Subject: New 750 W plug-in supply for our rack servers

Hello,

We need a 750 W hot-swap power supply for our 1U and 2U servers. Two share the load, and a technician must be able to change either one while the server runs, by hand and without tools. A failed unit must not drag down the 12 V rail. We expect to take 200,000 a year.

It runs from 100 to 240 V through a C14 inlet and gives 12 V within 5%, plus 2 A of 12 V standby. We want 90% efficiency at full load, 10 ms of hold-up, and compliance with IEC 62368-1 and IEC 61000-3-2. Air at up to 40 °C comes from the server side and must leave at the plug end.

The bay is fixed. The body is 185 long, 73.5 wide and 40 mm high, and the bay's roof is 40 to 40.5 mm above its floor. The case must touch that roof electrically. The socket takes a 2 x 25 card edge, pitch 2.54, 1.6 thick and 11 mm long, its underside 7 mm above the module's. Seen from the plug end, the right-hand bay wall has a catch window from 6.5 to 17.5 mm in and 11 to 26 mm up, 3 mm deep.

The socket needs up to 100 N to seat or part. The module must stay put under the same pull until released, and a thumb should release it with less than 20 N. It must not come out with the cord fitted; our plugs are 20 mm thick. Cables cross the air outlet, so nothing there may stand out more than 15 mm in service. Elsewhere at the plug end there are 35 mm. Please stay under 1 kg.

The factory cost should be about 45 dollars. We assemble and test boards ourselves, and have regular suppliers for castings, machining, mouldings, plating, extrusions, pressings, springs, cable sets and catalogue parts.

Regards,
Server hardware purchasing

**Design reasoning**

**What the bay and the load ask**

x runs from the plug end to the card edge, y from the right-hand side, z up from the underside.

- Current: 750 W / 12 V is about 62 A.
- Heat: 90% efficiency allows 750 / 0.9 - 750 = 83 W. I plan for about 70 W. At 4 l/s the air warms by 70 / (4 x 1.15) = 15 K.
- Mains: 820 W / 100 V = 8.2 A, inside the inlet's 10 A.
- Force: 100 N on the handle, the card edge and the catch.

**Sharing the plug end**

1. *Fan.* One catalogue fan, 40 x 40 x 28. Two would need 80 mm of a 73.5 mm width. A closed case of 0.8 sheet, 40 high, leaves only 38.4 inside, so floor and cover are open at the fan, which alone fills the 40 mm. The case is 39 high. A small ramp on the cover leads the bay's edge over the fan.

2. *Inlet on end.* Its flange is 22.6 x 31. Upright, fan and flange take 62.6 of the width. Lying flat they take 71, and the 2.5 left cannot hold a release with room to move.

3. *Folding handle.* A fixed loop with finger room would break the 15 mm limit at the outlet. This one folds against the fan screws and stands about 11 out. Swung straight out, it leaves 19 mm between panel and grip. It turns on two 2 mm rivets: 50 N / 3.1 mm² = 16 MPa in shear. Its ears are bent out of the fan opening on roots 18 long, which lead the pull toward the fan screws.

**A catch that the cord can veto**

4. *One spring strip.* A pivoted lever with a coil spring needs a pin, a spring and their assembly; the cost aim speaks against that. A strip of 0.8 stainless 420, hardened after forming, lies inside the right-hand wall. Two teeth stand 2.5 through slots, ramped toward the card edge and square toward the handle.

5. *Strength.* I estimate 14 N at the pad. The lever to the first rivet is 68 mm. If the whole moment crosses that eye, stress is 14 x 68 / (10.4 x 0.8² / 6) = 860 MPa, against a yield of about 1,300.

6. *Interlock by position.* The pad stands beside the inlet, its face 10.1 from the inlet's axis. A 20 mm plug reaches 10, so it leaves the pad 0.1 of travel, and the teeth must draw in 2.5. No shutter or extra link is needed.

**Case**

7. *Sheet.* Pre-galvanised steel, 0.8. Sheet of 1.2 would add about 41,000 mm² x 0.4 x 7.85 mg/mm³ = 130 g and use most of the mass margin. Coil that is already coated also saves plating, which the cost aim favours.

8. *Two pressings.* The base has floor, walls and plug-end panel; the cover brings the card-end grille. Board and inlet can then be lowered in together. The cover drops on, slides 4 mm so that four toes catch under the walls' lips, and needs one screw.

9. *Collars as rivets.* Collars drawn from the sheet hold panel tabs, latch and contact spring. They save eight loose rivets.

10. *Roof contact.* Four fingers of 0.1 spring steel reach z 41.2, so a roof at 40 to 40.5 presses them 0.7 to 1.2.

**Power path and air path**

11. *Conversion.* A boost stage draws the sinusoidal current that IEC 61000-3-2 wants. A resonant half bridge and synchronous rectifiers follow. Plain diodes at 0.5 V would lose 62 x 0.5 = 31 W against about 8, and break the 83 W limit. Switches at the output block back-feed from the partner.

12. *Hold-up.* One 470 µF, 450 V capacitor. From 401 V to about 330 V it gives 0.5 x 470 µF x (401² - 330²) = 12 J, or 15 ms at 800 W.

13. *Two lanes.* The heat sink and the lying capacitor stand side by side, 7 mm apart, both along the airflow. The sink is a 66 mm length of aluminium profile with eight fins, and carries 28.5 W from five devices.

14. *Busbar.* Copper 1.2 x 16 carries the 62 A. The same section in a 0.07 mm board layer would be 274 mm wide, and the board is 67.

15. *Insulation.* The board's edge is only 2.45 from the steel walls, and the sink is at rectified mains, 2.1 below the cover's recess. A folded film lines floor and walls; an unbroken film lies under the cover.

**How the pieces are made at 200,000 a year**

- Base, cover: progressive dies, one sheet thickness, collars for threads and rivets.
- Latch: progressive die while soft, then vacuum hardening and tumbling. Bends have a 1.2 inside radius.
- Contact spring, handle bail: progressive dies, stainless strip.
- Thumb pad (PC-ABS V0), grip (glass-filled nylon V0): moulded over their steel, with 1° of draft.
- Liners: 0.4 polycarbonate film, steel-rule die.
- Heat sink: extruded, sawn, drilled, tapped.
- Busbar: stamped, bent once, tinned.
- Boards: FR4, 1.6 for the main board because it forms the card edge, 1.0 for the two control cards.
- Bought: fan, inlet, lamp, fasteners, clinched standoffs, magnetics, capacitors, semiconductors.

**Order of assembly**

1. Press five standoffs and the earth post into the base. Rivet on the handle.
2. Slide the latch with its pad in through the panel; flare the collars. Fit lamp and liner.
3. Screw the power devices to the sink. Solder sink, cards, magnetics, capacitors and busbar to the board, and the inlet's leads.
4. Lower board and inlet together; fit five board screws.
5. Fix the earth lead to its post.
6. Fit the fan with the handle swung out; plug in fan and lamp.
7. Stake the contact spring to the cover; add tape and film. Hook on the cover and drive its screw.
8. Test earth bond, insulation and output.

**Check against the brief**

- Body 185 x 73.5 x 40: met in nominal size; at the sides and roof only teeth and contact fingers stand proud. The fan fills the 40 exactly, so it has no play under the lowest roof, and any plus tolerance jams there. That fit is open: the fan order must cap the frame at 40.0 as mounted, or a lower fan must be chosen.
- Card edge: met; 25 positions at 2.54, 1.6 thick, 11 long, 7 up.
- Catch window: met; teeth at 7 to 16.6 in, 12 to 25 up, 2.5 proud.
- Roof contact: met in size at both roof heights; resistance to be tested.
- Room at the plug end: met; 11 at the outlet when folded, 29 at the pad.
- Cord out first: met; a 20 mm plug leaves the pad 0.1 of travel. That gap is nominal, so some plugs will rub on the pad.
- Thumb force under 20 N: to be tested; estimate 14.
- 100 N pull on the handle: to be tested; the panel is estimated at about 140 MPa. DX51D guarantees no minimum yield, so the coil order must set one above that.
- 100 N on catch and card edge: to be tested.
- Load sharing, change by hand under load, and no drag on the rail: to be tested.
- 750 W, 12 V within 5%, 2 A standby, 100 to 240 V: to be tested.
- Efficiency 90%: to be tested; 750 / 820 = 91%.
- Hold-up 10 ms: to be tested; 15 ms, or 12 with the capacitor 20% low.
- Air direction: met; in by the card-end grille, out through the fan at the plug end.
- Air at 40 °C: to be tested; the boost switch is estimated at 123 °C.
- IEC 62368-1, IEC 61000-3-2: to be tested.
- Under 1 kg: met by estimate, about 0.8 kg.
- 200,000 a year: the processes suit it.
- 45 dollars: not costed. Coated coil, drawn collars, one cover screw and the one-piece latch serve it.

Weak spots that remain:

- A 22 mm plug rubs on the pad, though a bevel leads it in.
- The cover screw has only 1.8 mm of thread.
- Ripple at full load is estimated at 85 to 155 mV, so first samples must settle the output capacitors.
- The contact fingers come close to yield if pressed flush with the cover.
- The standby stage's clamp may reach 139 °C of its 150. Too close for an estimate: it needs more copper around it or a part rated higher before release.
- Nothing is sealed against dust.
- Two controllers still need firmware, which must be written before the power tests.

design.py (build123d, millimetres) builds the pieces and their assembly, and ends with product, the parts list, where each made piece names the folder of its shop programs. Its other words: bodies: what moves as one, the first standing still; joins: how the copies of a body hold; joints: a tree, each at 0 in the pose drawn; holds_by: the pair that keeps a setting, or hand, or load; flexible: thin and springy; stops: copies that meet at the end of a range; cables: drawn only; order: each copy with the way it comes from, and how far; show: about six seconds of the product at work; set: formed after fitting; part_of: the larger machine; limbs: a latch, tab or flap that bends as part of its piece; yearly: how many are made in a year; spec: the ratings, loads, sizes and flows of such a product; aside: pushed off its place meanwhile; tools: tool points with their payload. Part 1 of 2:

FILE: design.py
"""750 W hot-swap server power supply, CRPS format. x runs from the fan end to the card edge."""
from math import atan, degrees

from build123d import *


# Case
L, W, H = 185, 73.5, 39
T, R = 0.8, 0.7                      # sheet, inside bend radius
BEND = T + R
SEAM = T + 0.1                       # walls and cover begin behind the end panel
WALL_H = H - T
LIP, FAN_LIP = 2.6, 1.6              # the cover lies on the walls' lips
LIP_GAP = (54.5, 75.7)
HOOKS = (86.1, 171.6)                # the cover's toes slide under the lips that end here
TAB, TOE, TAB_DROP = 4, 4, 5.5
PLAY = 0.3                           # between pieces that bends place
SCREW = (5, 4.3)                     # cover screw
SCREW_LAND = 8.5
SINK_D, SINK_HOLE = 5.6, 4.4         # its countersink, for an undercut head
COLLAR_D, COLLAR_H, TAP_H = 3, 1, 1  # drawn collars serve as rivets and as the screw's nut
EYE_D, CORNER_EYE_D = 3.9, COLLAR_D + T + 2 * PLAY   # bends place the corner eyes
EYE_FLARE = 0.4
CORNER_X, CORNER_Z = 5, (7.6, 31.6)
CORNER_TAB = 9
SILL_H, SILL_GAP = 4.5, 22           # sill under the card edge
COVER_INSET = 0.6
LABEL_X, LABEL_Y, LABEL_DEPTH = (69.5, 164.5), (5.6, 69.2), 0.5
RAMP_X, RAMP_L, RAMP_W, RAMP_RISE = 34.5, 3.5, 35, 16
VENT, VENT_PITCH, VENT_COUNT, VENT_Z = 5, 6, (11, 4), 23.7   # end grille
RETAINER_Y, RETAINER_W = 18.2, 9     # slots for a cord tie

# Fan and its guard
FAN, FAN_L, FAN_HOLES, FAN_BORE = 40, 28, 32, 3.5
FAN_Y, FAN_Z = 51.5, 20
FAN_SEAT = 30.2
GUARD_R, HUB_R, SPOKE_W, GUARD_GAP = 18.3, 10.2, 1.6, 24
SPOKE = ((13.5, 13), (3, 9))

# Handle
PIVOT_X, PIVOT_D, EYE_R = -4, 2, 3
EAR_OUT, EAR_ROOT = 18.1, 18         # long roots carry the pull to the fan screws
BAIL_T, BAIL_R, BAIL_DROP = 1.2, 2, 17.6
GRIP_W, GRIP_LEG, GRIP_BAR, GRIP_TOP = 8, 3.4, 4.4, 10.5
LEAN = 9.2                           # folded, it lies on the fan screws

# Inlet: IEC 60320 C14, on end
INLET_Y, INLET_Z = 19.2, 21
INLET_FLANGE, INLET_BODY, INLET_PROUD, INLET_DEPTH = (22.6, 31), (20, 27.4), 3, 16
C14_RECESS, C14_PITCH, C14_EARTH = (16.3, 24.25), 14, 4
LAMP = (5, 5.3)
EARTH, POST_D, POST_H = (23.5, 12), 5.4, 6   # earth post

# Latch
LATCH_T, LATCH_R = 0.8, 1.2          # formed soft, then hardened to spring temper
LATCH_Z = (12.4, 27.5)
LATCH_RIVETS = ((49.2, 21.6), (64.5, 18.7))
LATCH_TAIL, LATCH_ROOT, LATCH_BOW = 69.5, 44, 0.6
LATCH_STEP, LATCH_STOP = -6.4, 5.9
TOOTH_X, TOOTH_Z, TOOTH_H, TOOTH_LAND = (7, 16.6), (12.4, 24.6), 2.5, 1.5
PAD_X, PAD_Y, PAD_Z = -9, 7.5, 20
PAD_L, PAD_H, PAD_T = 20, 17.5, 3.2
PAD_LEAD = (4, 1.3)                  # leads a thick plug past the pad
TONGUE_L, TONGUE_HOLE = 16, 2.5      # the pad is moulded through two holes

# EMI spring
EMI_T, EMI_R, EMI_PROUD = 0.1, 3, 2.2   # the fingers stand above the fan, to reach the bay's roof
EMI_Y, FINGERS, FINGER_W = 38.7, (-13, -4.8, 4.8, 13), 5
WINDOW_X, WINDOW_L, WINDOW_W = 50.5, 13, 5.9
EMI_RIVET_X, EMI_RIVET_PITCH = 62, 15.3

# Boards and liners
PCB_T, PCB_Z = 1.6, 7
PCB_TOP = PCB_Z + PCB_T
PCB_X, PCB_INSET = 30.5, 3.25
MOUNTS = ((35, 7.75), (35, 65.75), (168, 19), (179.5, 65.75), (105, 41.3))
CARD_L, CARD_PITCH, CARD_PINS, CARD_Y, CARD_MARGIN = 11, 2.54, 25, 7, 1.7   # CRPS card edge, 2 x 25
CONTROL_Y, CONTROL_H, CONTROL_T = 4.9, 25, 1   # two control cards stand along the near wall
CONTROL_X, CONTROL_L = {"primary": 88, "secondary": 164.8}, {"primary": 52, "secondary": 37}
HEADER_PITCH, HEADER_REACH = 2, 3
FAN_PLUG, LAMP_PLUG = (11, 21), (2, 21)        # on the secondary card
HEADERS = {"primary": "SINK_NTC LINE_N LINE_L NEG GP VSENSE PGND VCC RELAY ON SEND FB CS GL - - HB GH".split(),   # pins are left out for creepage
           "secondary": "REPORT EN VAUX RTN TRIM HEAT VRAW SHUNT- SHUNT+ STANDBY SHARE ALERT PSON SCL SDA A1 A0 PWOK".split()}
SPRING_WASHER = 0.7
FILM = 0.4
LINER_X, LINER_INSET, LINER_H = (29.7, 183), 1.9, 36.5
TAPE_X, TAPE_W = 35, 4

# Power stage
SINK_X, SINK_Y, SINK_H, WEB = (66, 132), 31, 27, 4
FIN_T, FIN_L, FIN_PITCH, FIN_COUNT, WING_L, WINGS = 1.2, 15, 3.2, 8, 7, 3
FOOT_BACK = 2                        # the live sink's foot stands back from the devices' leads and pads
DEVICE_Z, TAP_DEPTH = SINK_H - FIN_T / 2 - (WINGS + 0.5) * FIN_PITCH, WEB + 1.5
BRIDGE_X, DIODE_X, MOSFET_X = 77, 105, (94, 116, 127)
PIN_D, PIN_X, PIN_DEPTH = 1.5, (69, 91, 113), 4
KNURL_D = 1.59                       # the knurl's mean; its crests are 1.7
FUSE_AT, FILTER_AT = (53, 7.5), ((50, 33), (50, 61))
BOOST_AT, BULK_AT, STANDBY_AT, MAIN_AT = (69.8, 56.6), (80, 57.6), (142.5, 24.8), (148.5, 52)
BULK_D, BULK_L, BULK_REACH = 25, 50, 2.5
SENSOR = (2.4, 3.4, 4.5)
SENSOR_AT = (SINK_X[0] - SENSOR[0] / 2, SINK_Y - WEB / 2)
BAR_AT, BAR_T, BAR_H, BAR_LEGS = (174.6, 47.6), 1.2, 16, (12.6, 21)   # the output's busbar, from its corner
BAR_FOOT, BAR_PITCH, BAR_ARCH = 1.8, 3.8, 1.5
MAINS_PADS, MAINS_HOLE = ((44, 7.5), (35.5, 20.5)), 1.8
LEADS = {   # x, y, diameter, in the order of the pin numbers
    "fuse": [(-2.6, 0, 1), (2.6, 0, 1)],
    "filter": [(7.5, -5, 1.1), (7.5, 5, 1.1), (-7.5, 5, 1.1), (-7.5, -5, 1.1)],
    "boost": [(0, -7.5, 1.1), (0, 7.5, 1.1)],
    "bulk": [(0, 5, 1.2), (0, -5, 1.2)],
    "standby": [(-7, -6, 0.7), (-7, -3, 0.7), (-7, 2, 0.7), (-7, 6, 0.7), (7, -4, 0.7), (7, 4, 0.7)],
    "main": [(-11, -5, 1.2), (-11, 5, 1.2), *[(11, y, 2) for y in (-15.2, -11.8, -3.4, 0, 3.4, 11.8, 15.2)]],
    "bridge": [(7.62 - 5.08 * i, 2, 1.1) for i in range(4)],
    "mosfet": [(2.54, 2.6, 0.9), (0, 6, 0.9), (-2.54, 2.6, 0.9)],
    "diode": [(2.54, 2.6, 0.9), (-2.54, 2.6, 0.9)],
    "pin": [(0, 0, PIN_D)],
    "sensor": [(0, -1.25, 0.5), (0, 1.25, 0.5)],
    "bar": [*[(-BAR_PITCH * i, 0, 2.2) for i in (3, 2)], *[(0, -BAR_PITCH * i, 2.2) for i in (1, 3, 5)]],
    **{card: [(HEADER_PITCH * (i - (len(nets) - 1) / 2), HEADER_REACH, 0.5) for i, net in enumerate(nets) if net != "-"] for card, nets in HEADERS.items()},
}
LEAD_PLAY, LEAD_OUT = 0.3, PCB_T + 1.5
SINK_PINS = [(x, SINK_Y - FOOT_BACK - WEB / 2) for x in PIN_X]
DEVICE_X = (BRIDGE_X, DIODE_X, *MOSFET_X)
SEATS = {"fuse": [FUSE_AT], "filter": FILTER_AT, "boost": [BOOST_AT], "bulk": [BULK_AT], "standby": [STANDBY_AT], "main": [MAIN_AT],
         "bridge": [(BRIDGE_X, SINK_Y)], "mosfet": [(x, SINK_Y) for x in MOSFET_X], "diode": [(DIODE_X, SINK_Y)],
         "pin": SINK_PINS, "sensor": [SENSOR_AT], "bar": [BAR_AT], **{card: [(x, CONTROL_Y)] for card, x in CONTROL_X.items()}}

MIN, MID, MAX = Align.MIN, Align.CENTER, Align.MAX
UP, DOWN = (MID, MID, MIN), (MID, MID, MAX)
MIDWAY = Plane.XZ.offset(-W / 2)
TAB_GAP = 0.05
EMI_RIVETS = [(EMI_RIVET_X, EMI_Y + s * EMI_RIVET_PITCH / 2) for s in (-1, 1)]
FAN_SCREWS = [(FAN_Y + i * FAN_HOLES / 2, FAN_Z + j * FAN_HOLES / 2) for j in (-1, 1) for i in (-1, 1)]


def side(y):
    """Plane across y with x and z as its axes; its normal is -y."""
    return Plane.XZ.offset(-y)


def block(xs, ys, zs):
    return Pos(xs[0], ys[0], zs[0]) * Solid.make_box(xs[1] - xs[0], ys[1] - ys[0], zs[1] - zs[0])


def span(us, vs, mode=Mode.ADD):
    """Rectangle between two pairs of coordinates, in the open sketch."""
    with Locations((min(us), min(vs))):
        Rectangle(abs(us[1] - us[0]), abs(vs[1] - vs[0]), align=MIN, mode=mode)


def folded(plane, path, width, t=T, r=R):
    """Sheet folded along a centre line in the plane, and extruded along the plane's normal."""
    points = [Vector(p) for p in path]
    normals = [(b - a).normalized().cross(Vector(0, 0, 1)) for a, b in zip(points, points[1:])]
    joints = list(zip(points, normals[:1] + normals, normals + normals[-1:]))
    corners = [(p + (m + n) * (s * t / 2 / (1 + m.dot(n))), s * m.cross(n).Z) for s in (1, -1) for p, m, n in joints[::s]]
    with BuildPart(mode=Mode.PRIVATE) as strip:
        with BuildSketch(plane) as section:
            Polygon(*[p for p, turn in corners], align=None)
            for p, turn in corners:
                if turn:
                    fillet(section.vertices().sort_by_distance(p)[0], r + t * (turn > 0))
        extrude(amount=width, dir=plane.z_dir)
    add(strip.part)


def turned(*profile):
    """Solid of revolution about z, from (radius, z) corners."""
    return Solid.revolve(Face(Wire.make_polygon([(r, 0, z) for r, z in profile])), 360, Axis.Z)


def collar(flare=None, eye_d=EYE_D):
    """Drawn collar: straight, swelled and flared into a countersunk eye, or rolled over thin strip."""
    a, b, c, wall = COLLAR_D / 2, (COLLAR_D + T) / 2, eye_d / 2 + EYE_FLARE, T / 2
    if flare == "sunk":
        neck = eye_d / 2 - TAB_GAP
        return turned((a, 0), (b, 0), (neck, T - c + neck), (c, T), (c - wall, T), (neck - wall, T - c + neck))
    if flare == "rolled":
        return turned((a, 0), (b, 0), (b, EMI_T), (c + 0.1, EMI_T), (c + 0.1, EMI_T + 0.3), (a, EMI_T + 0.3))
    return turned((a, 0), (b, 0), (b, COLLAR_H), (a, COLLAR_H))


def inward(x, y, z):
    """Place on the inner face of a side wall, z pointing into the case."""
    return Location((x, y, z), (-90 if y < W / 2 else 90, 0, 0))


def make_base(staked=True):
    m, tab = T / 2, T + TAB_GAP
    post = INLET_Y - INLET_BODY[0] / 2 - 0.1, INLET_Y + INLET_BODY[0] / 2 + 0.1
    edge = tab + BEND
    fan_side = FAN_Y - FAN / 2 - PLAY
    ear_bend = EAR_OUT + R
    with BuildPart() as base:
        # channel with lips
        folded(Plane.YZ.offset(SEAM), [(LIP, WALL_H - m), (m, WALL_H - m), (m, m), (W - m, m),
                                       (W - m, WALL_H - m), (W - LIP, WALL_H - m)], L - SEAM)
        with BuildSketch(Plane.XY.offset(WALL_H)):
            for x in HOOKS:
                span((x, x + TAB + TOE + 2 * PLAY), (0, W))
            span(LIP_GAP, (0, LIP))
        extrude(amount=-BEND - 0.3, mode=Mode.SUBTRACT)
        add(block((0, FAN_SEAT), (W - LIP, W - FAN_LIP), (WALL_H - T, WALL_H)), mode=Mode.SUBTRACT)
        add(block((SEAM, SCREW_LAND), (LIP, SCREW[1] + 3.5), (WALL_H - T, WALL_H)))
        # floor: cut back for the end bends, open under the fan
        with BuildSketch():
            span((0, BEND + 0.4), (BEND + 0.05, W - BEND - 0.05))
            span((L - BEND - 0.4, L), (BEND + 0.05, W - BEND - 0.05))
            span((0, T + FAN_L + 0.4), (fan_side, W - BEND - 0.05))
        extrude(amount=T, mode=Mode.SUBTRACT)
        folded(side(fan_side), [(BEND + 1, m), (m, m), (m, BEND + 1)], fan_side - edge)
        for y in ((W - SILL_GAP) / 2, W - edge):
            folded(side(y), [(L - BEND - 1, m), (L - m, m), (L - m, SILL_H)], (W - SILL_GAP) / 2 - edge)
        # end panel with the fan guard
        with BuildSketch(Plane.YZ):
            span((edge, W - edge), (BEND + 0.5, H))
            span((fan_side + 1, W - edge), (0.3, H))
            span(post, (INLET_Z - INLET_BODY[1] / 2, H), Mode.SUBTRACT)
            span((0, LATCH_STOP), (LATCH_Z[0] - 0.8, LATCH_Z[1] + 0.5), Mode.SUBTRACT)
            with Locations((FAN_Y, FAN_Z)):
                Circle(GUARD_R, mode=Mode.SUBTRACT)
                Rectangle(2 * ear_bend, EAR_ROOT + 2, mode=Mode.SUBTRACT)
                Rectangle(GUARD_GAP, FAN, align=(MID, MIN), mode=Mode.SUBTRACT)
                Circle(HUB_R)
                for turn in range(0, 360, 90):
                    SlotArc(Edge.make_line(*SPOKE), SPOKE_W, rotation=turn)
            with Locations(*FAN_SCREWS):
                Circle(2.1, mode=Mode.SUBTRACT)
            with Locations(LAMP):
                Circle(1.55, mode=Mode.SUBTRACT)
        extrude(amount=T)
        add(block((0, BEND + 1), (RETAINER_Y - 3.5, RETAINER_Y + 3.5), (0, 3.4)), mode=Mode.SUBTRACT)
        # handle ears, lanced from the fan opening
        with BuildPart(mode=Mode.PRIVATE) as ear:
            y = FAN_Y - EAR_OUT + m
            folded(Plane.XY.offset(FAN_Z - EAR_ROOT / 2), [(m, y - 1.5), (m, y), (-R - 0.1, y)], EAR_ROOT)
            with BuildSketch(side(y + m)) as lug:
                span((-R - 0.8, -R), (FAN_Z - EAR_ROOT / 2, FAN_Z + EAR_ROOT / 2))
                with Locations((PIVOT_X, FAN_Z)):
                    Circle(EYE_R)
                Polygon((-R - 0.8, FAN_Z - EAR_ROOT / 2), (-R - 0.8, FAN_Z + EAR_ROOT / 2),
                        (PIVOT_X - 2, FAN_Z + 1.9), (PIVOT_X - 2, FAN_Z - 1.9), align=None)
                with Locations((PIVOT_X, FAN_Z)):
                    Circle(PIVOT_D / 2 + 0.05, mode=Mode.SUBTRACT)
            extrude(amount=T, dir=(0, -1, 0))
        add([ear.part, ear.part.mirror(side(FAN_Y))])
        # corner tabs of the panel, staked to the walls
        for y, s, z0, z1 in ((tab + m, 1, 2.4, LATCH_Z[0] - 0.8), (tab + m, 1, LATCH_Z[1] + 0.5, 36), (W - tab - m, -1, 2.4, 36)):
            folded(Plane.XY.offset(z0), [(m, y + s * 1.3), (m, y), (CORNER_TAB, y)], z1 - z0)
        with Locations(*[inward(CORNER_X, y, z) for y in (tab, W - tab) for z in CORNER_Z]):
            add(eye(CORNER_EYE_D), mode=Mode.SUBTRACT)
        for place, eye_d in wall_collars():
            with Locations(place):
                Cylinder(COLLAR_D / 2, T, align=DOWN, mode=Mode.SUBTRACT)
                add(collar("sunk" if staked else None, eye_d))
        # slots for the latch's teeth
        with BuildSketch(side(T)):
            with Locations(*[(sum(TOOTH_X) / 2, z + s * 0.5) for z, s in zip(TOOTH_Z, (1, -1))]):
                RectangleRounded(TOOTH_X[1] - TOOTH_X[0] + 1.4, 2.4, 0.4)
        extrude(amount=T, mode=Mode.SUBTRACT)
        # M3 collar for the cover screw; holes for standoffs and earth post
        with Locations((*SCREW, WALL_H)):
            Cylinder((COLLAR_D + T) / 2, T + TAP_H, align=DOWN)
            Cylinder(COLLAR_D / 2, T + TAP_H, align=DOWN, mode=Mode.SUBTRACT)
        with BuildSketch():
            with Locations(*MOUNTS):
                Circle(2.1)
            with Locations(EARTH):
                Circle(POST_D / 2)
        extrude(amount=T, mode=Mode.SUBTRACT)
    return base.part


def wall_collars():
    return ([(inward(CORNER_X, y, z), CORNER_EYE_D) for y in (T, W - T) for z in CORNER_Z]
            + [(inward(x, T, z), EYE_D) for x, z in LATCH_RIVETS])


def eye(d):
    """Countersunk hole that a collar is flared into."""
    return turned((0, 0), (d / 2, 0), (d / 2, T - EYE_FLARE), (d / 2 + EYE_FLARE, T), (0, T))


def make_cover(staked=True):
    m, z = T / 2, H - T / 2
    flap = INLET_Y - INLET_BODY[0] / 2 + PLAY, INLET_Y + INLET_BODY[0] / 2 - PLAY
    relief = SEAM + BEND + 0.1       # deep enough for the bend
    with BuildPart() as cover:
        with BuildSketch(Plane.XY.offset(WALL_H)):
            span((SEAM, L - BEND), (COVER_INSET, W - COVER_INSET))
            span((0, FAN_SEAT), (FAN_Y - FAN / 2 - PLAY, W), Mode.SUBTRACT)
            span((0, BEND + 0.4), (flap[0] - T, flap[1] + T), Mode.SUBTRACT)
            for x in HOOKS:
                for ys in ((0, relief), (W - relief, W)):
                    span((x - TOE - 0.4, x + TAB + 1.6), ys, Mode.SUBTRACT)
            with Locations(*[(WINDOW_X, EMI_Y + y) for y in FINGERS]):
                RectangleRounded(WINDOW_L, WINDOW_W, 0.4, mode=Mode.SUBTRACT)
            with Locations(*EMI_RIVETS):
                Circle(COLLAR_D / 2, mode=Mode.SUBTRACT)
            span((RAMP_X - RAMP_L, RAMP_X), (FAN_Y - RAMP_W / 2, FAN_Y + RAMP_W / 2), Mode.SUBTRACT)
        extrude(amount=T)
        # ramp that leads the bay's edge over the fan
        with Locations(Location((RAMP_X, FAN_Y, z), (0, RAMP_RISE, 0))):
            Box(RAMP_L, RAMP_W, T, align=(MAX, MID, MID))
        # label recess
        with BuildSketch(Plane.XY.offset(H - LABEL_DEPTH), mode=Mode.PRIVATE) as label:
            span(LABEL_X, LABEL_Y)
            fillet(label.vertices(), 2)
        dish = extrude(label.sketch, LABEL_DEPTH, taper=-45, mode=Mode.PRIVATE)
        add(Pos(Z=-T) * dish)
        add(dish, mode=Mode.SUBTRACT)
        # tabs whose toes hook under the lips
        with BuildPart(mode=Mode.PRIVATE) as hooks:
            for x in HOOKS:
                heel, top = x + PLAY, WALL_H - BEND + 0.3
                folded(Plane.YZ.offset(heel), [(relief + 0.5, z), (SEAM + m, z), (SEAM + m, H - TAB_DROP)], TAB)
                with BuildSketch(side(SEAM + T)):   # the toe's lead-in draws the cover down
                    Polygon((heel, H - TAB_DROP), (heel, top), (heel - TOE / 2, top), (heel - TOE, top - 0.7), (heel - TOE, H - TAB_DROP), align=None)
                extrude(amount=T, dir=(0, -1, 0))
        add([hooks.part, hooks.part.mirror(MIDWAY)])
        # flap that shuts the inlet's window
        folded(side(flap[1]), [(BEND + 1, z), (m, z), (m, INLET_Z + INLET_BODY[1] / 2 + PLAY)], flap[1] - flap[0])
        add(block((0, 2.8), (RETAINER_Y - RETAINER_W / 2, RETAINER_Y + RETAINER_W / 2), (H - 2.2, H)), mode=Mode.SUBTRACT)
        # end grille
        folded(side(W - LIP - 0.3), [(L - BEND - 1, z), (L - m, z), (L - m, H - 4)], W - 2 * LIP - 0.6)
        with BuildSketch(Plane.YZ.offset(L - T)):
            span((SEAM + 0.1, W - SEAM - 0.1), (PCB_TOP + 1, WALL_H - BEND))
            for ys in ((SEAM + 0.1, PCB_INSET - 0.3), (W - PCB_INSET + 0.3, W - SEAM - 0.1)):
                span(ys, (SILL_H + 0.2, PCB_TOP + 1))
        extrude(amount=T)
        with BuildSketch(Plane.YZ.offset(L - T)):
            with Locations((W / 2, VENT_Z)), GridLocations(VENT_PITCH, VENT_PITCH, *VENT_COUNT):
                RectangleRounded(VENT, VENT, 0.5)
        extrude(amount=T, mode=Mode.SUBTRACT)
        with Locations((*SCREW, H)):
            CounterSinkHole(SINK_HOLE / 2, SINK_D / 2, T, 90)
        with Locations(*[Location((*at, WALL_H), (180, 0, 0)) for at in EMI_RIVETS]):
            add(collar("rolled" if staked else None))
    return cover.part


def make_latch():
    t, r = LATCH_T, LATCH_R
    y, (z0, z1), (x0, x1) = T + t / 2, LATCH_Z, TOOTH_X
    bow_end = x1 + 3.4
    with BuildPart() as latch:
        # the leaf is bowed, and free it stands past the wall, so that it presses there
        folded(Plane.XY.offset(z0), [(LATCH_TAIL, y), (LATCH_ROOT, y), ((LATCH_ROOT + bow_end) / 2, y + LATCH_BOW), (bow_end, y),
                                     (LATCH_STEP, y), (LATCH_STEP, PAD_Y), (PAD_X - TONGUE_L, PAD_Y)], z1 - z0, t, r)
        with BuildSketch(side(PAD_Y + t)):
            with Locations((PAD_X - 5, PAD_Z), (PAD_X - 12, PAD_Z)):
                Circle(TONGUE_HOLE / 2)
        extrude(amount=2 * t, mode=Mode.SUBTRACT)
        # teeth: square toward the handle, ramped toward the card edge
        for z, s, rim in zip(TOOTH_Z, (1, -1), LATCH_Z):
            root = z + s * (t / 2 + r + 0.4)
            add(block((x0 - 1, x1 + 1), (0, 2), sorted((root, rim - s))), mode=Mode.SUBTRACT)
            folded(Plane.YZ.offset(x0), [(y, root + s), (y, z), (-TOOTH_H, z)], x1 - x0, t, r)
        with BuildSketch():   # the ramps begin inside the wall
            Polygon((x0 + TOOTH_LAND, -TOOTH_H), (x1, -TOOTH_H), (x1, PLAY), align=None)
        extrude(amount=H, mode=Mode.SUBTRACT)
        with Locations(*[inward(x, T, z) for x, z in LATCH_RIVETS]):
            add(eye(EYE_D), mode=Mode.SUBTRACT)
    return latch.part


PAD_AT = Location((PAD_X, PAD_Y, PAD_Z))

def make_thumb_pad():
    with BuildPart() as pad:
        with BuildSketch(Plane.XZ):
            RectangleRounded(PAD_L, PAD_H, 1.6, align=(MAX, MID))
        extrude(amount=PAD_T / 2, both=True, taper=1)
        fillet(pad.faces().filter_by(Plane.XZ).edges(), 0.8)
        with BuildSketch():
            Polygon((-PAD_L, PAD_T / 2), (-PAD_L, PAD_T / 2 - PAD_LEAD[1]), (PAD_LEAD[0] - PAD_L, PAD_T / 2), align=None)
        extrude(amount=PAD_H, both=True, mode=Mode.SUBTRACT)
        with BuildSketch(side(-PAD_T / 2)):   # ribs under the thumb
            with Locations((-PAD_L / 2, 0)), GridLocations(5, 0, 3, 1):
                SlotOverall(PAD_H - 6, 1.4, rotation=90)
        extrude(amount=0.25, taper=40)
        with BuildSketch(side(PAD_T / 2)):    # arrow
            with Locations((-5.5, 0)):
                RegularPolygon(2, 3, rotation=180)
        extrude(amount=0.3, taper=10, mode=Mode.SUBTRACT)
        add(PAD_AT.inverse() * make_latch(), mode=Mode.SUBTRACT)
    return pad.part


def make_emi_spring():
    z = WALL_H - EMI_T / 2
    foot = WINDOW_L / 2 - 0.3
    root, half = WINDOW_X + foot + 1.5, FINGERS[-1] + FINGER_W / 2
    with BuildPart() as spring:
        with BuildSketch(Plane.XY.offset(WALL_H - EMI_T)) as back:
            span((root, EMI_RIVET_X + 4), (EMI_Y - half, EMI_Y + half))
            fillet(back.vertices().group_by(Axis.X)[-1], 1)
            with Locations(*EMI_RIVETS):
                Circle(EYE_D / 2, mode=Mode.SUBTRACT)
        extrude(amount=EMI_T)
        for y in FINGERS:
            folded(side(EMI_Y + y + FINGER_W / 2), [(root, z), (WINDOW_X + foot - 0.5, z), (WINDOW_X, H + EMI_PROUD + 0.48),
                                                    (WINDOW_X - foot + 0.5, z), (WINDOW_X - foot - 2.5, z)], FINGER_W, EMI_T, EMI_R)
    return spring.part


ARM_Y = EAR_OUT + BAIL_T / 2


def make_bail():
    with BuildPart() as bail:
        folded(Plane.YZ.offset(-EYE_R), [(-ARM_Y, 0), (-ARM_Y, -BAIL_DROP), (ARM_Y, -BAIL_DROP), (ARM_Y, 0)], 2 * EYE_R, BAIL_T, BAIL_R)
        with Locations(*[Location((0, y, 0), (90, 0, 0)) for y in (-ARM_Y, ARM_Y)]):
            Cylinder(EYE_R, BAIL_T)
            Cylinder(PIVOT_D / 2 + 0.05, BAIL_T, mode=Mode.SUBTRACT)
    return bail.part


def make_grip():
    outer, inner = ARM_Y + GRIP_LEG / 2, ARM_Y - GRIP_LEG / 2
    with BuildPart() as grip:
        with BuildSketch(Plane.YZ) as u:
            span((-outer, outer), (-BAIL_DROP - GRIP_BAR / 2, -GRIP_TOP))
            fillet(u.vertices().group_by(Axis.Y)[0], 4)
            with Locations((0, -BAIL_DROP + GRIP_BAR / 2)):
                RectangleRounded(2 * inner, 20, 1, align=(MID, MIN), mode=Mode.SUBTRACT)
            fillet(u.vertices().group_by(Axis.Y)[-1], 1.1)
        extrude(amount=GRIP_W / 2, both=True, taper=1)
        fillet(grip.faces().filter_by(Plane.YZ).edges(), 0.8)
        add(make_bail(), mode=Mode.SUBTRACT)
    return grip.part


def make_liner():
    y, z = LINER_INSET + FILM / 2, T + FILM / 2
    with BuildPart() as liner:
        folded(Plane.YZ.offset(LINER_X[0]), [(y, LINER_H), (y, z), (W - y, z), (W - y, LINER_H)], LINER_X[1] - LINER_X[0], FILM, FILM)
        add(block((LINER_X[0], LATCH_ROOT + 2), (0, LIP), (LATCH_Z[0] - 1, H)), mode=Mode.SUBTRACT)   # room for the latch
        with Locations(*[(*at, z) for at in MOUNTS]):
            Cylinder(2.2, FILM, mode=Mode.SUBTRACT)
    return liner.part


def make_cover_liner():
    """Unbroken film, stuck under the label recess and to the tape; it shuts the collars' bores and the fingers' windows."""
    with BuildPart() as liner:
        with BuildSketch() as film:
            span((FAN_SEAT + 1, LABEL_X[1] + 2), (LIP + 1, W - LIP - 1))
            fillet(film.vertices(), 2)
        extrude(amount=-FILM)
    return liner.part


def board_outline():
    """Corners of the main board, with the tongue of the card edge."""
    a, b = CARD_Y - CARD_MARGIN, CARD_Y + (CARD_PINS - 1) * CARD_PITCH + CARD_MARGIN
    x, tip = L - 2, L + CARD_L
    return [(PCB_X, PCB_INSET), (x, PCB_INSET), (x + a - PCB_INSET, a), (tip - 1, a), (tip, a + 1), (tip, b - 1), (tip - 1, b),
            (x + W - PCB_INSET - b, b), (x, W - PCB_INSET), (PCB_X, W - PCB_INSET)]


def make_main_board():
    with BuildPart() as board:
        with BuildSketch():
            Polygon(*board_outline(), align=None)
            with Locations(*MOUNTS):
                Circle(1.6, mode=Mode.SUBTRACT)
            with Locations(*MAINS_PADS):
                Circle(MAINS_HOLE / 2, mode=Mode.SUBTRACT)
            for kind, seats in SEATS.items():
                for u, v, d in LEADS[kind]:
                    with Locations(*[(x + u, y + v) for x, y in seats]):
                        Circle((d + LEAD_PLAY) / 2, mode=Mode.SUBTRACT)
        extrude(amount=PCB_T)
    return board.part


def control_card(kind):
    with BuildPart() as card:
        with BuildSketch():
            Rectangle(CONTROL_L[kind], CONTROL_H, align=(MID, MIN))
            for u, v, d in LEADS[kind]:
                with Locations((-u, v)):
                    Circle((d + LEAD_PLAY) / 2, mode=Mode.SUBTRACT)
        extrude(amount=CONTROL_T)
    return card.part


def make_primary_card():
    return control_card("primary")


def make_secondary_card():
    return control_card("secondary")


def sink_section():
    """Extruded comb: devices bolt to the flat side at y = 0, under the wings; the fins point to -y."""
    tops = [SINK_H - i * FIN_PITCH for i in range(FIN_COUNT)]
    with BuildSketch() as comb:
        span((-WEB, 0), (tops[-1] - FIN_T, SINK_H))
        span((-WEB - FOOT_BACK, -FOOT_BACK), (0, tops[-2]))
        for i, top in enumerate(tops):
            span((-WEB - FIN_L, WING_L if i < WINGS else 0), (top - FIN_T, top))
        fillet([v for v in comb.vertices() if v.Y > 0 and (v.Y < SINK_H or not -WEB <= v.X <= 0)], 0.5)
    return comb.sketch


def make_heat_sink():
    with BuildPart() as bar:
        with BuildSketch(Plane.YZ.offset(SINK_X[0])):
            add(sink_section())
        extrude(amount=SINK_X[1] - SINK_X[0])
        with Locations(*[Location((x, 0, DEVICE_Z), (-90, 0, 0)) for x in DEVICE_X]):
            Cylinder(1.5, TAP_DEPTH, align=DOWN, mode=Mode.SUBTRACT)   # M3; it runs out between two fins
        with Locations(*[(x, y - SINK_Y, 0) for x, y in SINK_PINS]):
            Cylinder(PIN_D / 2, PIN_DEPTH + 0.5, align=UP, mode=Mode.SUBTRACT)
    return bar.part


def make_busbar():
    """Carries the output from the centre tap to the ORing switches, and cools the copper round the rectifiers."""
    with BuildPart() as bar:
        folded(Plane.XY, [(-BAR_LEGS[0], 0), (0, 0), (0, -BAR_LEGS[1])], BAR_H, BAR_T, BAR_T)
        with Locations(*[Location((x, y, 0), (0, 0, 90 if y else 0)) for x, y, d in LEADS["bar"]]):
            Box(BAR_FOOT, BAR_T, LEAD_OUT, align=DOWN)
        # the return's copper passes under the corner
        add(block((BAR_FOOT / 2 - 2 * BAR_PITCH, BAR_T), (BAR_FOOT / 2 - BAR_PITCH, BAR_T), (0, BAR_ARCH)), mode=Mode.SUBTRACT)
    return bar.part


# Bought parts

def leads(kind, top=0.5):
    for x, y, d in LEADS[kind]:
        with Locations((x, y, -LEAD_OUT)):
            Cylinder(d / 2, LEAD_OUT + top, align=UP)


def toroid(kind, plane, d, bore, width, plate):
    with BuildPart() as choke:
        with BuildSketch(plane), Locations((0, d / 2 + 0.4)):
            Circle(d / 2)
            Circle(bore / 2, mode=Mode.SUBTRACT)
        extrude(amount=width / 2, both=True)
        fillet(choke.edges().filter_by(GeomType.CIRCLE), 3)
        Box(*plate, 1.5, align=UP)
        leads(kind)
    return choke.part


def make_fuse():
    (x0, _, d), (x1, _, _) = LEADS["fuse"]
    with BuildPart() as fuse:
        with Locations((x0, 0, 0)):
            Cylinder(2.9, 22, align=UP)
        add(block((x0, x1 + d / 2), (-d / 2, d / 2), (22, 23)))
        leads("fuse", 22.5)
    return fuse.part


def make_filter_choke():
    return toroid("filter", Plane.XZ, 22, 8, 12, (18, 13))


def make_boost_choke():
    return toroid("boost", Plane.YZ, 27, 9, 15, (14, 18))


def transformer(kind, length, width, height):
    with BuildPart() as core:
        Box(length, width, 2, align=UP)
        with Locations((0, 0, 2)):
            Box(0.6 * length, width, height - 2, align=UP)
        with Locations((0, 0, height / 2 + 1)):
            Box(length, 0.78 * width, 0.68 * height, mode=Mode.SUBTRACT)
            Cylinder(0.36 * width, 0.68 * height)
        leads(kind)
    return core.part


def make_main_transformer():
    return transformer("main", 26, 34, 26)


def make_standby_transformer():
    return transformer("standby", 19.5, 19.5, 17)


def make_bulk_capacitor():
    with BuildPart() as can:
        with BuildSketch(Plane.YZ.offset(BULK_REACH)), Locations((0, BULK_D / 2)):
            Circle(BULK_D / 2)
        extrude(amount=BULK_L)
        fillet(can.edges().filter_by(GeomType.CIRCLE), 1)
        leads("bulk", BULK_D / 2 + 0.6)
        with Locations(*[(0, y, BULK_D / 2) for x, y, d in LEADS["bulk"]]):
            Box(BULK_REACH + 0.5, 1.4, 1.4, align=(MIN, MID, MID))
    return can.part


def make_thermistor():
    with BuildPart() as thermistor:
        with Locations((0, 0, DEVICE_Z)):
            Box(*SENSOR)
        fillet(thermistor.edges(), 0.4)
        leads("sensor", DEVICE_Z)
    return thermistor.part


def device(kind, width, below, above, body, tab):
    """Insulated power package, its back on y = 0."""
    foot = DEVICE_Z - below
    with BuildPart() as package:
        add(block((-width / 2, width / 2), (0, tab), (foot, DEVICE_Z + above)))
        add(block((-width / 2, width / 2), (0, body), (foot, DEVICE_Z - 3.3)))
        with Locations(Location((0, 0, DEVICE_Z), (90, 0, 0))):
            Cylinder(1.6, 10, mode=Mode.SUBTRACT)
        leads(kind, foot + 0.5)
        if kind == "mosfet":   # the drain leg is cranked forward for creepage
            add(block((-0.5, 0.5), (2.2, 6.5), (foot - 0.3, foot + 0.6)))
    return package.part


BRIDGE_T, TAB_T = 3.5, 2.7


def make_bridge():
    return device("bridge", 22, 14.5, 3.7, BRIDGE_T, BRIDGE_T)


def make_mosfet():
    return device("mosfet", 10.2, 12.6, 3.3, 4.6, TAB_T)


def make_diode():
    return device("diode", 10.2, 12.6, 3.3, 4.6, TAB_T)


def make_sink_pin():
    with BuildPart() as pin:
        leads("pin")
        Cylinder(KNURL_D / 2, PIN_DEPTH, align=UP)
    return pin.part


def header(kind):
    with BuildPart() as strip:
        Box(len(HEADERS[kind]) * HEADER_PITCH, HEADER_REACH + 0.6, HEADER_REACH + 0.6, align=(MID, MIN, MIN))
        leads(kind)
        with Locations(*[Location((x, 0, HEADER_REACH), (90, 0, 0)) for x, y, d in LEADS[kind]]):
            Cylinder(0.25, CONTROL_T + 0.4, align=UP)
    return strip.part


def make_fan_frame():
    """40 mm fan, holes on a 32 square; z runs from the outlet face inward."""
    with BuildPart() as frame:
        for z, thick in ((0, 3), (FAN_L - 4, 4)):
            with BuildSketch(Plane.XY.offset(z)):
                RectangleRounded(FAN, FAN, 3.5)
            extrude(amount=thick)
        chamfer(frame.faces().sort_by(Axis.Z)[0].edges(), 0.4)
        with BuildSketch(Plane.XY.offset(1)):   # barrel and corner tubes
            Circle(FAN / 2 - 0.05)
            with GridLocations(FAN_HOLES, FAN_HOLES, 2, 2):
                Circle(3.5)
        extrude(amount=FAN_L - 2)
        with BuildSketch():
            Circle(19)
            with GridLocations(FAN_HOLES, FAN_HOLES, 2, 2):
                Circle(FAN_BORE / 2)
        extrude(amount=FAN_L, mode=Mode.SUBTRACT)
        with BuildSketch():
            Circle(HUB_R)
            for turn in range(0, 360, 90):
                SlotArc(Edge.make_line((13.5, 13.2), SPOKE[1]), 1.2, rotation=turn)
        extrude(amount=5)
        Cylinder(4, 20, align=UP)
    return frame.part


def make_fan_rotor():
    with BuildPart() as rotor:
        with Locations((0, 0, 5.5)):
            Cylinder(HUB_R, 21, align=UP)
        fillet(rotor.edges().sort_by(Axis.Z)[-1], 2.5)
        Cylinder(4.05, 20.05, align=UP, mode=Mode.SUBTRACT)
        root = Pos(14, 0) * Face.make_rect(8.8, 1.6)
        with PolarLocations(0, 5):
            add(Pos(Z=8) * Solid.extrude_linear_with_rotation(root, (0, 0, 0), (0, 0, 15), 55))
    return rotor.part


def make_inlet():
    """IEC 60320 C14; the panel's face is x = 0."""
    w, h = C14_RECESS
    floor = INLET_DEPTH - 2
    with BuildPart() as inlet:
        with BuildSketch(Plane.YZ):
            RectangleRounded(*INLET_FLANGE, 1)
        extrude(amount=-INLET_PROUD)
        with BuildSketch(Plane.YZ):
            RectangleRounded(*INLET_BODY, 1)
        extrude(amount=INLET_DEPTH)
        with Locations((T + 0.05, 0, 0)):   # ribs behind the panel
            Box(1.5, INLET_BODY[0] + 2.4, 20, align=(MIN, MID, MID))
        with BuildSketch(Plane.YZ.offset(-INLET_PROUD)) as mouth:
            Rectangle(w, h)
            chamfer(mouth.vertices().group_by(Axis.X)[-1], 4.5)
            fillet(mouth.vertices(), 1.2)
        extrude(amount=INLET_PROUD + floor, mode=Mode.SUBTRACT)
        for y, z, length in ((-2, -C14_PITCH / 2, 12), (-2, C14_PITCH / 2, 12), (C14_EARTH - 2, 0, 15)):
            with Locations((floor, y, z)):
                Box(length, 4, 2, align=(MAX, MID, MID))
                Box(8, 4, 0.8, align=(MIN, MID, MID))
    return inlet.part


def make_lamp():
    with BuildPart() as lamp:
        Cylinder(1.9, 1, align=UP)
        Cylinder(1.5, 3.66, align=UP)
        with Locations((0, 0, 3.66)):
            Sphere(1.5)
        Box(3, 0.5, 4, align=DOWN)
    return lamp.part


def cross_recess(z, size):
    with BuildPart(mode=Mode.PRIVATE) as cross:
        for plane in (Plane.XZ, Plane.YZ):
            with BuildSketch(plane):
                Polygon((-size / 2, z), (0, z - 0.55 * size), (size / 2, z), align=None)
            extrude(amount=0.35, both=True)
    add(cross.part, mode=Mode.SUBTRACT)


def pan_screw(d, length, head, tip):
    with BuildPart() as screw:
        Cylinder(head / 2, 2.4, align=UP)
        fillet(screw.edges().sort_by(Axis.Z)[-1], 1.4)
        add(turned((0, 0), (0, -length), (tip[0], -length), (d / 2, tip[1] - length), (d / 2, 0)))
        cross_recess(2.4, 3)
    return screw.part


def make_screw():
    """M3 x 8 with its captive spring washer pressed flat."""
    return Pos(Z=SPRING_WASHER) * pan_screw(3, 8, 5.6, (1.15, 0.36)) + ring(5.5, 2.9, SPRING_WASHER)


def make_fan_screw():
    return pan_screw(4, 10, 6.2, (1.5, 1))


def make_cover_screw():
    with BuildPart() as screw:
        add(turned((0, 0), (0, -4), (1.2, -4), (1.5, -3.7), (1.5, -0.7), (SINK_D / 2 - 0.7, -0.7), (SINK_D / 2, 0)))
        cross_recess(0, 2.8)
    return screw.part


def make_rivet():
    grip = T + BAIL_T
    with BuildPart() as rivet:
        with BuildSketch(Plane.XZ):
            with BuildLine():
                RadiusArc((0, 1.2), (1.75, 0), 1.9)
                Polyline((1.75, 0), (PIVOT_D / 2, 0), (PIVOT_D / 2, -grip), (1.75, -grip))
                RadiusArc((1.75, -grip), (0, -grip - 1.2), 1.9)
                Line((0, -grip - 1.2), (0, 1.2))
            make_face()
        revolve()
    return rivet.part


def ring(outside, bore, height):
    return turned((bore / 2, 0), (outside / 2, 0), (outside / 2, height), (bore / 2, height))


# Clinched parts are drawn without the flush head and the groove that the sheet flows into
def make_standoff():
    return ring(4.2, 3, PCB_Z)


def make_earth_post():
    return ring(POST_D, 3.5, POST_H)


def make_earth_screw():
    return pan_screw(3.5, 6, 7, (1.35, 0.4))


def make_lock_washer():
    return ring(7, 3.7, 0.5)


def make_earth_lug():
    with BuildPart() as lug:
        Cylinder(4, 0.8, align=UP)
        Box(3.5, 8, 0.8, align=(MID, MIN, MIN))
        with Locations(Location((0, 7, 1.75), (-90, 0, 0))):
            Cylinder(1.75, 5, align=UP)
        Cylinder(1.85, 0.8, align=UP, mode=Mode.SUBTRACT)
    return lug.part


def on_board(x, y):
    return Location((x, y, PCB_TOP))


HANDLE_AT = Location((PIVOT_X, FAN_Y, FAN_Z), (0, LEAN, 0))
FAN_AT = Location(Plane.YZ.shift_origin((0, FAN_Y, FAN_Z)).offset(T))
CONTROL_AT = {card: Location(Plane((x, CONTROL_Y - CONTROL_T, PCB_TOP), x_dir=(-1, 0, 0), z_dir=(0, 1, 0))) for card, x in CONTROL_X.items()}
DEVICE_SCREWS = [(x, BRIDGE_T if x == BRIDGE_X else TAB_T) for x in DEVICE_X]

if __name__ == "__main__":
    screw, fan_screw, mosfet, rivet = make_screw(), make_fan_screw(), make_mosfet(), make_rivet()
    standoff, sink_pin, filter_choke = make_standoff(), make_sink_pin(), make_filter_choke()
    assembly = Compound(children=[
        Location() * make_base(),  # Base-1
        Location() * make_cover(),  # Cover-1
        Location() * make_latch(),  # Latch-1
        PAD_AT * make_thumb_pad(),  # Thumb pad-1
        Location() * make_emi_spring(),  # EMI spring-1
        HANDLE_AT * make_bail(),  # Handle bail-1
        HANDLE_AT * make_grip(),  # Handle grip-1
        *[Location((PIVOT_X, FAN_Y + s * (EAR_OUT - T), FAN_Z), (90 * s, 0, 0)) * rivet for s in (-1, 1)],  # Handle rivet
        FAN_AT * make_fan_frame(),  # Fan frame-1
        FAN_AT * make_fan_rotor(),  # Fan rotor-1
        *[Location((0, y, z), (0, -90, 0)) * fan_screw for y, z in FAN_SCREWS],  # Fan screw
        Location((0, INLET_Y, INLET_Z)) * make_inlet(),  # Inlet-1
        Location((T + 1, *LAMP), (0, -90, 0)) * make_lamp(),  # Status lamp-1
        Location((*SCREW, H)) * make_cover_screw(),  # Cover screw-1
        Location((*EARTH, 0)) * make_earth_post(),  # Earth post-1
        Location((*EARTH, POST_H)) * make_earth_lug(),  # Earth lug-1
        Location((*EARTH, POST_H + 0.8)) * make_lock_washer(),  # Lock washer-1
        Location((*EARTH, POST_H + 1.3)) * make_earth_screw(),  # Earth screw-1
        *[Location((*at, 0)) * standoff for at in MOUNTS],  # Standoff
        Location() * make_liner(),  # Liner-1
        Location((0, 0, WALL_H - LABEL_DEPTH)) * make_cover_liner(),  # Cover liner-1
        Location((TAPE_X, W / 2, WALL_H)) * Box(TAPE_W, W - 2 * LIP - 2, LABEL_DEPTH, align=(MIN, MID, MAX)),  # Liner tape-1
        Location((0, 0, PCB_Z)) * make_main_board(),  # Main board-1
        *[on_board(*at) * screw for at in MOUNTS],  # Board screw
        CONTROL_AT["primary"] * make_primary_card(),  # Primary card-1
        CONTROL_AT["secondary"] * make_secondary_card(),  # Secondary card-1
        on_board(CONTROL_X["primary"], CONTROL_Y) * header("primary"),  # Primary header-1
        on_board(CONTROL_X["secondary"], CONTROL_Y) * header("secondary"),  # Secondary header-1
        on_board(0, SINK_Y) * make_heat_sink(),  # Heat sink-1
        *[on_board(*at) * sink_pin for at in SINK_PINS],  # Sink pin
        on_board(*SENSOR_AT) * make_thermistor(),  # Thermistor-1
        on_board(BRIDGE_X, SINK_Y) * make_bridge(),  # Bridge rectifier-1
        on_board(MOSFET_X[0], SINK_Y) * mosfet,  # Boost MOSFET-1
        *[on_board(x, SINK_Y) * mosfet for x in MOSFET_X[1:]],  # Resonant MOSFET
        on_board(DIODE_X, SINK_Y) * make_diode(),  # Boost diode-1
        *[Location((x, SINK_Y + t, PCB_TOP + DEVICE_Z), (-90, 0, 0)) * screw for x, t in DEVICE_SCREWS],  # Device screw
        on_board(*FUSE_AT) * make_fuse(),  # Fuse-1
        *[on_board(*at) * filter_choke for at in FILTER_AT],  # Filter choke
        on_board(*BOOST_AT) * make_boost_choke(),  # Boost choke-1
        on_board(*BULK_AT) * make_bulk_capacitor(),  # Bulk capacitor-1
        on_board(*STANDBY_AT) * make_standby_transformer(),  # Standby transformer-1
        on_board(*MAIN_AT) * make_main_transformer(),  # Main transformer-1
        on_board(*BAR_AT) * make_busbar(),  # Busbar-1
    ])


def copies(name, count):
    return [f"{name}-{i + 1}" for i in range(count)]


def put(names, way=(0, 0, 1), travel=45):
    return {"put": [names] if isinstance(names, str) else names, "from": way, "travel": travel}


def bought(name, finish, material, grams):
    return {"bought": name, "finish": finish, "material": material, "grams": grams}


def threaded(name, grams, male, d, pitch, z0, z1):
    return {**bought(name, "zinc steel", "cold-heading steel C10C", grams),
            "threads": [{"male": male, "d": d, "pitch": pitch, "from": [0, 0, z0], "to": [0, 0, z1]}]}


SEMS = threaded("pan head screw M3x8 with captive spring washer, cross recess", 0.8, True, 3, 0.5, 0, SPRING_WASHER - 8)
STEEL = {"material": "galvanised steel DX51D", "finish": "zinc steel"}

LATCH_SWING = round(degrees(atan((LATCH_STOP - T - LATCH_T) / LATCH_ROOT)), 1)
INSERTED = ["Fuse-1", *copies("Filter choke", 2), "Boost choke-1", "Bulk capacitor-1", "Standby transformer-1", "Main transformer-1", "Busbar-1"]
DEVICES = ["Bridge rectifier-1", "Boost diode-1", "Boost MOSFET-1", *copies("Resonant MOSFET", 2)]
CLINCHED = [*copies("Standoff", len(MOUNTS)), "Earth post-1"]
CARDS = ("Primary", "Secondary")
PINS = copies("Sink pin", len(SINK_PINS))
TERMINAL_X = INLET_DEPTH + 6
LEAD_Y, LEAD_Z = 44, 34.5   # the double-insulated fan and lamp leads lie on the bulk capacitor's shoulder, in dabs of silicone
FAN_END, LAMP_END = ([CONTROL_X["secondary"] - u, CONTROL_Y + 3.6, PCB_TOP + v] for u, v in (FAN_PLUG, LAMP_PLUG))
X, Y, Z = (1, 0, 0), (0, 1, 0), (0, 0, 1)
BACK, NEAR, BELOW = (-1, 0, 0), (0, -1, 0), (0, 0, -1)

product = {
    "name": "750 W hot-swap server power supply",
    "yearly": 200000,
    "part_of": "rack server",
    "pieces": {
        "Base": {"folder": "base", **STEEL, "set": True,
                 "threads": [{"male": False, "d": 3, "pitch": 0.5, "from": [*SCREW, WALL_H], "to": [*SCREW, WALL_H - T - TAP_H]}]},
        "Cover": {"folder": "cover", **STEEL, "set": True},
        "Latch": {"folder": "latch", "material": "stainless steel 420", "finish": "stainless steel", "flexible": True},
        "Thumb pad": {"folder": "thumb_pad", "material": "PC-ABS V0", "finish": "#1f9486 plastic"},
        "EMI spring": {"folder": "emi_spring", "material": "stainless spring steel 301", "finish": "stainless steel", "flexible": True},
        "Handle bail": {"folder": "handle_bail", "material": "stainless steel 304", "finish": "stainless steel"},
        "Handle grip": {"folder": "handle_grip", "material": "PA6-GF30 V0", "finish": "black plastic"},
        "Liner": {"folder": "liner", "material": "PC V0", "finish": "black plastic", "flexible": True},
        "Cover liner": {"folder": "cover_liner", "material": "PC V0", "finish": "black plastic", "flexible": True},
        "Main board": {"folder": "main_board", "material": "FR4", "finish": "green"},
        "Primary card": {"folder": "primary_card", "material": "FR4", "finish": "green"},
        "Secondary card": {"folder": "secondary_card", "material": "FR4", "finish": "green"},
        "Heat sink": {"folder": "heat_sink", "material": "aluminium 6063-T6", "finish": "aluminium",
                      "threads": [{"male": False, "d": 3, "pitch": 0.5, "from": [x, 0, DEVICE_Z], "to": [x, -TAP_DEPTH, DEVICE_Z]} for x in DEVICE_X]},
        "Busbar": {"folder": "busbar", "material": "copper", "finish": "tin"},
        "Liner tape": bought("double-sided acrylic foam tape 4 x 0.5", "grey foam", "foam", 0.1),
        "Handle rivet": {"bought": "RIVET 2x2"},
        "Fan frame": bought("fan 40 x 28 12 V 8 W 24 CFM 500 Pa, PWM, ball bearings", "#2c2c2e plastic", "PBT-GF30 V0", 30),
        "Fan rotor": bought("fan 40 x 28 12 V 8 W 24 CFM 500 Pa, PWM, ball bearings", "black plastic", "PBT-GF30 V0", 19),
        "Fan screw": threaded("thread-forming fan screw 4x10, pan head 6.2, cross recess", 1.2, True, 4, -1.4, 0, -10),
        "Inlet": bought("IEC 60320 C14 inlet 250 V 10 A, slide-in, solder tags", "black plastic", "PA6-GF30 V0", 10),
        "Status lamp": bought("bicolour LED 3 mm, green and amber, two leads", "green", "PC", 0.2),
        "Cover screw": threaded("countersunk screw M3x4, undercut head, cross recess, locking patch", 0.3, True, 3, 0.5, -0.7, -4),
        "Earth post": threaded("self-clinching standoff M3.5x6 for thin sheet from 0.63, hole 5.4", 0.6, False, 3.5, 0.6, POST_H, 0),
        "Earth lug": bought("crimp ring terminal M3.5, 1.5 mm2", "tin", "copper", 0.6),
        "Lock washer": bought("toothed lock washer DIN 6798 A3.7", "zinc steel", "spring steel", 0.1),
        "Earth screw": threaded("pan head screw M3.5x6, cross recess", 0.9, True, 3.5, 0.6, 0, -6),
        "Standoff": threaded("self-clinching standoff M3x7 for thin sheet from 0.63, hole 4.2", 0.4, False, 3, 0.5, PCB_Z, 0),
        "Board screw": SEMS,
        "Device screw": SEMS,
        "Primary header": bought("pin header 1 x 18, pitch 2, right angle, two pins left out", "black plastic", "PBT-GF30 V0", 1),
        "Secondary header": bought("pin header 1 x 18, pitch 2, right angle", "black plastic", "PBT-GF30 V0", 1),
        "Sink pin": bought("knurled solder pin 1.5 x 7, tinned", "tin", "brass C260", 0.1),
        "Thermistor": bought("NTC thermistor 10k, epoxy head, 150 C", "black plastic", "bakelite", 0.1),
        "Fuse": bought("ceramic fuse 5 x 20, T12.5A H 250 V, with pigtails, upright in a sleeve", "black plastic", "ceramic", 2),
        "Bridge rectifier": bought("bridge rectifier GBU 25 A 600 V, loss 13 W", "black plastic", "bakelite", 4),
        "Boost MOSFET": bought("MOSFET 600 V 60 mOhm TO-220F, loss 8 W", "black plastic", "bakelite", 2),
        "Resonant MOSFET": bought("MOSFET 600 V 99 mOhm TO-220F, loss 2 W", "black plastic", "bakelite", 2),
        "Boost diode": bought("SiC diode 600 V 6 A TO-220F, loss 3.5 W", "black plastic", "bakelite", 2),
        "Filter choke": bought("common-mode choke 2 x 4 mH 10 A, loss 1.5 W", "copper", "copper", 22),
        "Boost choke": bought("PFC choke 617 uH 10 A, loss 6 W", "copper", "copper", 55),
        "Bulk capacitor": bought("electrolytic capacitor 470 uF 450 V 105 C, 25 x 50", "#33251f plastic", "aluminium 1050-H14", 45),
        "Standby transformer": bought("flyback transformer RM8, 12 V 2.8 A and 14 V bias, loss 1 W", "#d8b92e plastic", "ferrite", 18),
        "Main transformer": bought("LLC transformer 16:1:1, 169 uH with 9 uH in series, loss 7 W", "#45454a plastic", "ferrite", 95),
    },
    "bodies": {"case": ["Base-1"], "handle": ["Handle bail-1", "Handle grip-1"], "rotor": ["Fan rotor-1"]},
    "joins": [
        ["Base-1", "Latch-1", "stake"], ["Cover-1", "EMI spring-1", "stake"],
        ["Thumb pad-1", "Latch-1", "overmould"], ["Handle grip-1", "Handle bail-1", "overmould"],
        ["Status lamp-1", "Base-1", "glue"], ["Cover liner-1", "Cover-1", "glue"],
        ["Liner tape-1", "Cover-1", "glue"], ["Liner tape-1", "Cover liner-1", "glue"], ["Thermistor-1", "Heat sink-1", "glue"],
        *[[name, "Base-1", "press"] for name in CLINCHED],   # clinched: head and groove lock them, not interference
        *[[pin, "Heat sink-1", "press"] for pin in PINS],
        *[[name, "Main board-1", "solder"] for name in [*INSERTED, *DEVICES, *PINS, "Thermistor-1"]],
        ["Bulk capacitor-1", "Main board-1", "glue"],   # silicone carries its weight
        *[[f"{card} header-1", board, "solder"] for card in CARDS for board in ("Main board-1", f"{card} card-1")],
    ],
    "joints": [
        {"name": "handle", "type": "hinge", "on": "case", "moves": "handle", "at": [PIVOT_X, FAN_Y, FAN_Z], "axis": Y,
         "range": [0, 180 - 2 * LEAN], "holds_by": ["Handle bail-1", "Base-1"]},   # the rivets press the arms on the ears
        {"name": "fan", "type": "hinge", "on": "case", "moves": "rotor", "at": [T + FAN_L / 2, FAN_Y, FAN_Z], "axis": X},
    ],
    # The leaf bends all along from its first collar: the teeth go in 3.2 where this hinge gives 3.6
    "limbs": [{"name": "latch", "of": "Latch-1", "box": [[PAD_X - PAD_L, -TOOTH_H - 1, LATCH_Z[0] - 2], [LATCH_ROOT, PAD_Y + 2, LATCH_Z[1] + 2]],
               "at": [LATCH_ROOT, T + LATCH_T / 2, PAD_Z], "axis": BELOW, "range": [0, LATCH_SWING], "with": ["Thumb pad-1"]}],
    "stops": [{"joint": "handle", "at": 0, "between": ["Handle grip-1", "Fan screw-1"]},
              {"joint": "handle", "at": 180 - 2 * LEAN, "between": ["Handle grip-1", "Fan screw-3"]},
              {"joint": "latch", "at": LATCH_SWING, "between": ["latch", "Base-1"]}],
    "cables": [
        # with the earth pin toward the fan, live is the lower pin; it goes to the fuse
        {"d": 2.4, "finish": "brown plastic", "through": [["case", [TERMINAL_X, INLET_Y - 2, INLET_Z - C14_PITCH / 2], X],
                                                          ["case", [38, 11, 19], X], ["case", [*MAINS_PADS[0], PCB_TOP], BELOW]]},
        {"d": 2.4, "finish": "blue plastic", "through": [["case", [TERMINAL_X, INLET_Y - 2, INLET_Z + C14_PITCH / 2], X],
                                                         ["case", [*MAINS_PADS[1], PCB_TOP], BELOW]]},
        {"d": 2.4, "finish": "#7fb52a plastic", "through": [["case", [TERMINAL_X, INLET_Y + 2, INLET_Z], X],
                                                            ["case", [EARTH[0] + 2, EARTH[1] + 16, 14], BELOW],
                                                            ["case", [EARTH[0], EARTH[1] + 12, POST_H + 1.75], NEAR]]},
        # the fan's four cores in their sleeve
        {"d": 2.4, "finish": "black plastic", "through": [["case", [T + FAN_L, FAN_Y - FAN / 2 + 2, LEAD_Z - 1], X], ["case", [60, LEAD_Y, LEAD_Z], X],
                                                          ["case", [SINK_X[1], LEAD_Y, LEAD_Z], X], ["case", [139, 32, LEAD_Z - 3], NEAR],
                                                          ["case", FAN_END, NEAR]]},
        *[{"d": 1.1, "finish": f"{colour} plastic",
           "through": [["case", [T + 5, LAMP[0], LAMP[1] + 2 * s], X], ["case", [27 - s, 6.5, 20], Z], ["case", [33, 16, LEAD_Z + s], Y],
                       ["case", [62, LEAD_Y - 2, LEAD_Z + s], X], ["case", [SINK_X[1], LEAD_Y - 2, LEAD_Z + s], X],
                       ["case", [137, 32, LEAD_Z + s], NEAR], ["case", [LAMP_END[0] + s, *LAMP_END[1:]], NEAR]]}
          for colour, s in (("red", 0.6), ("black", -0.6))],
    ],
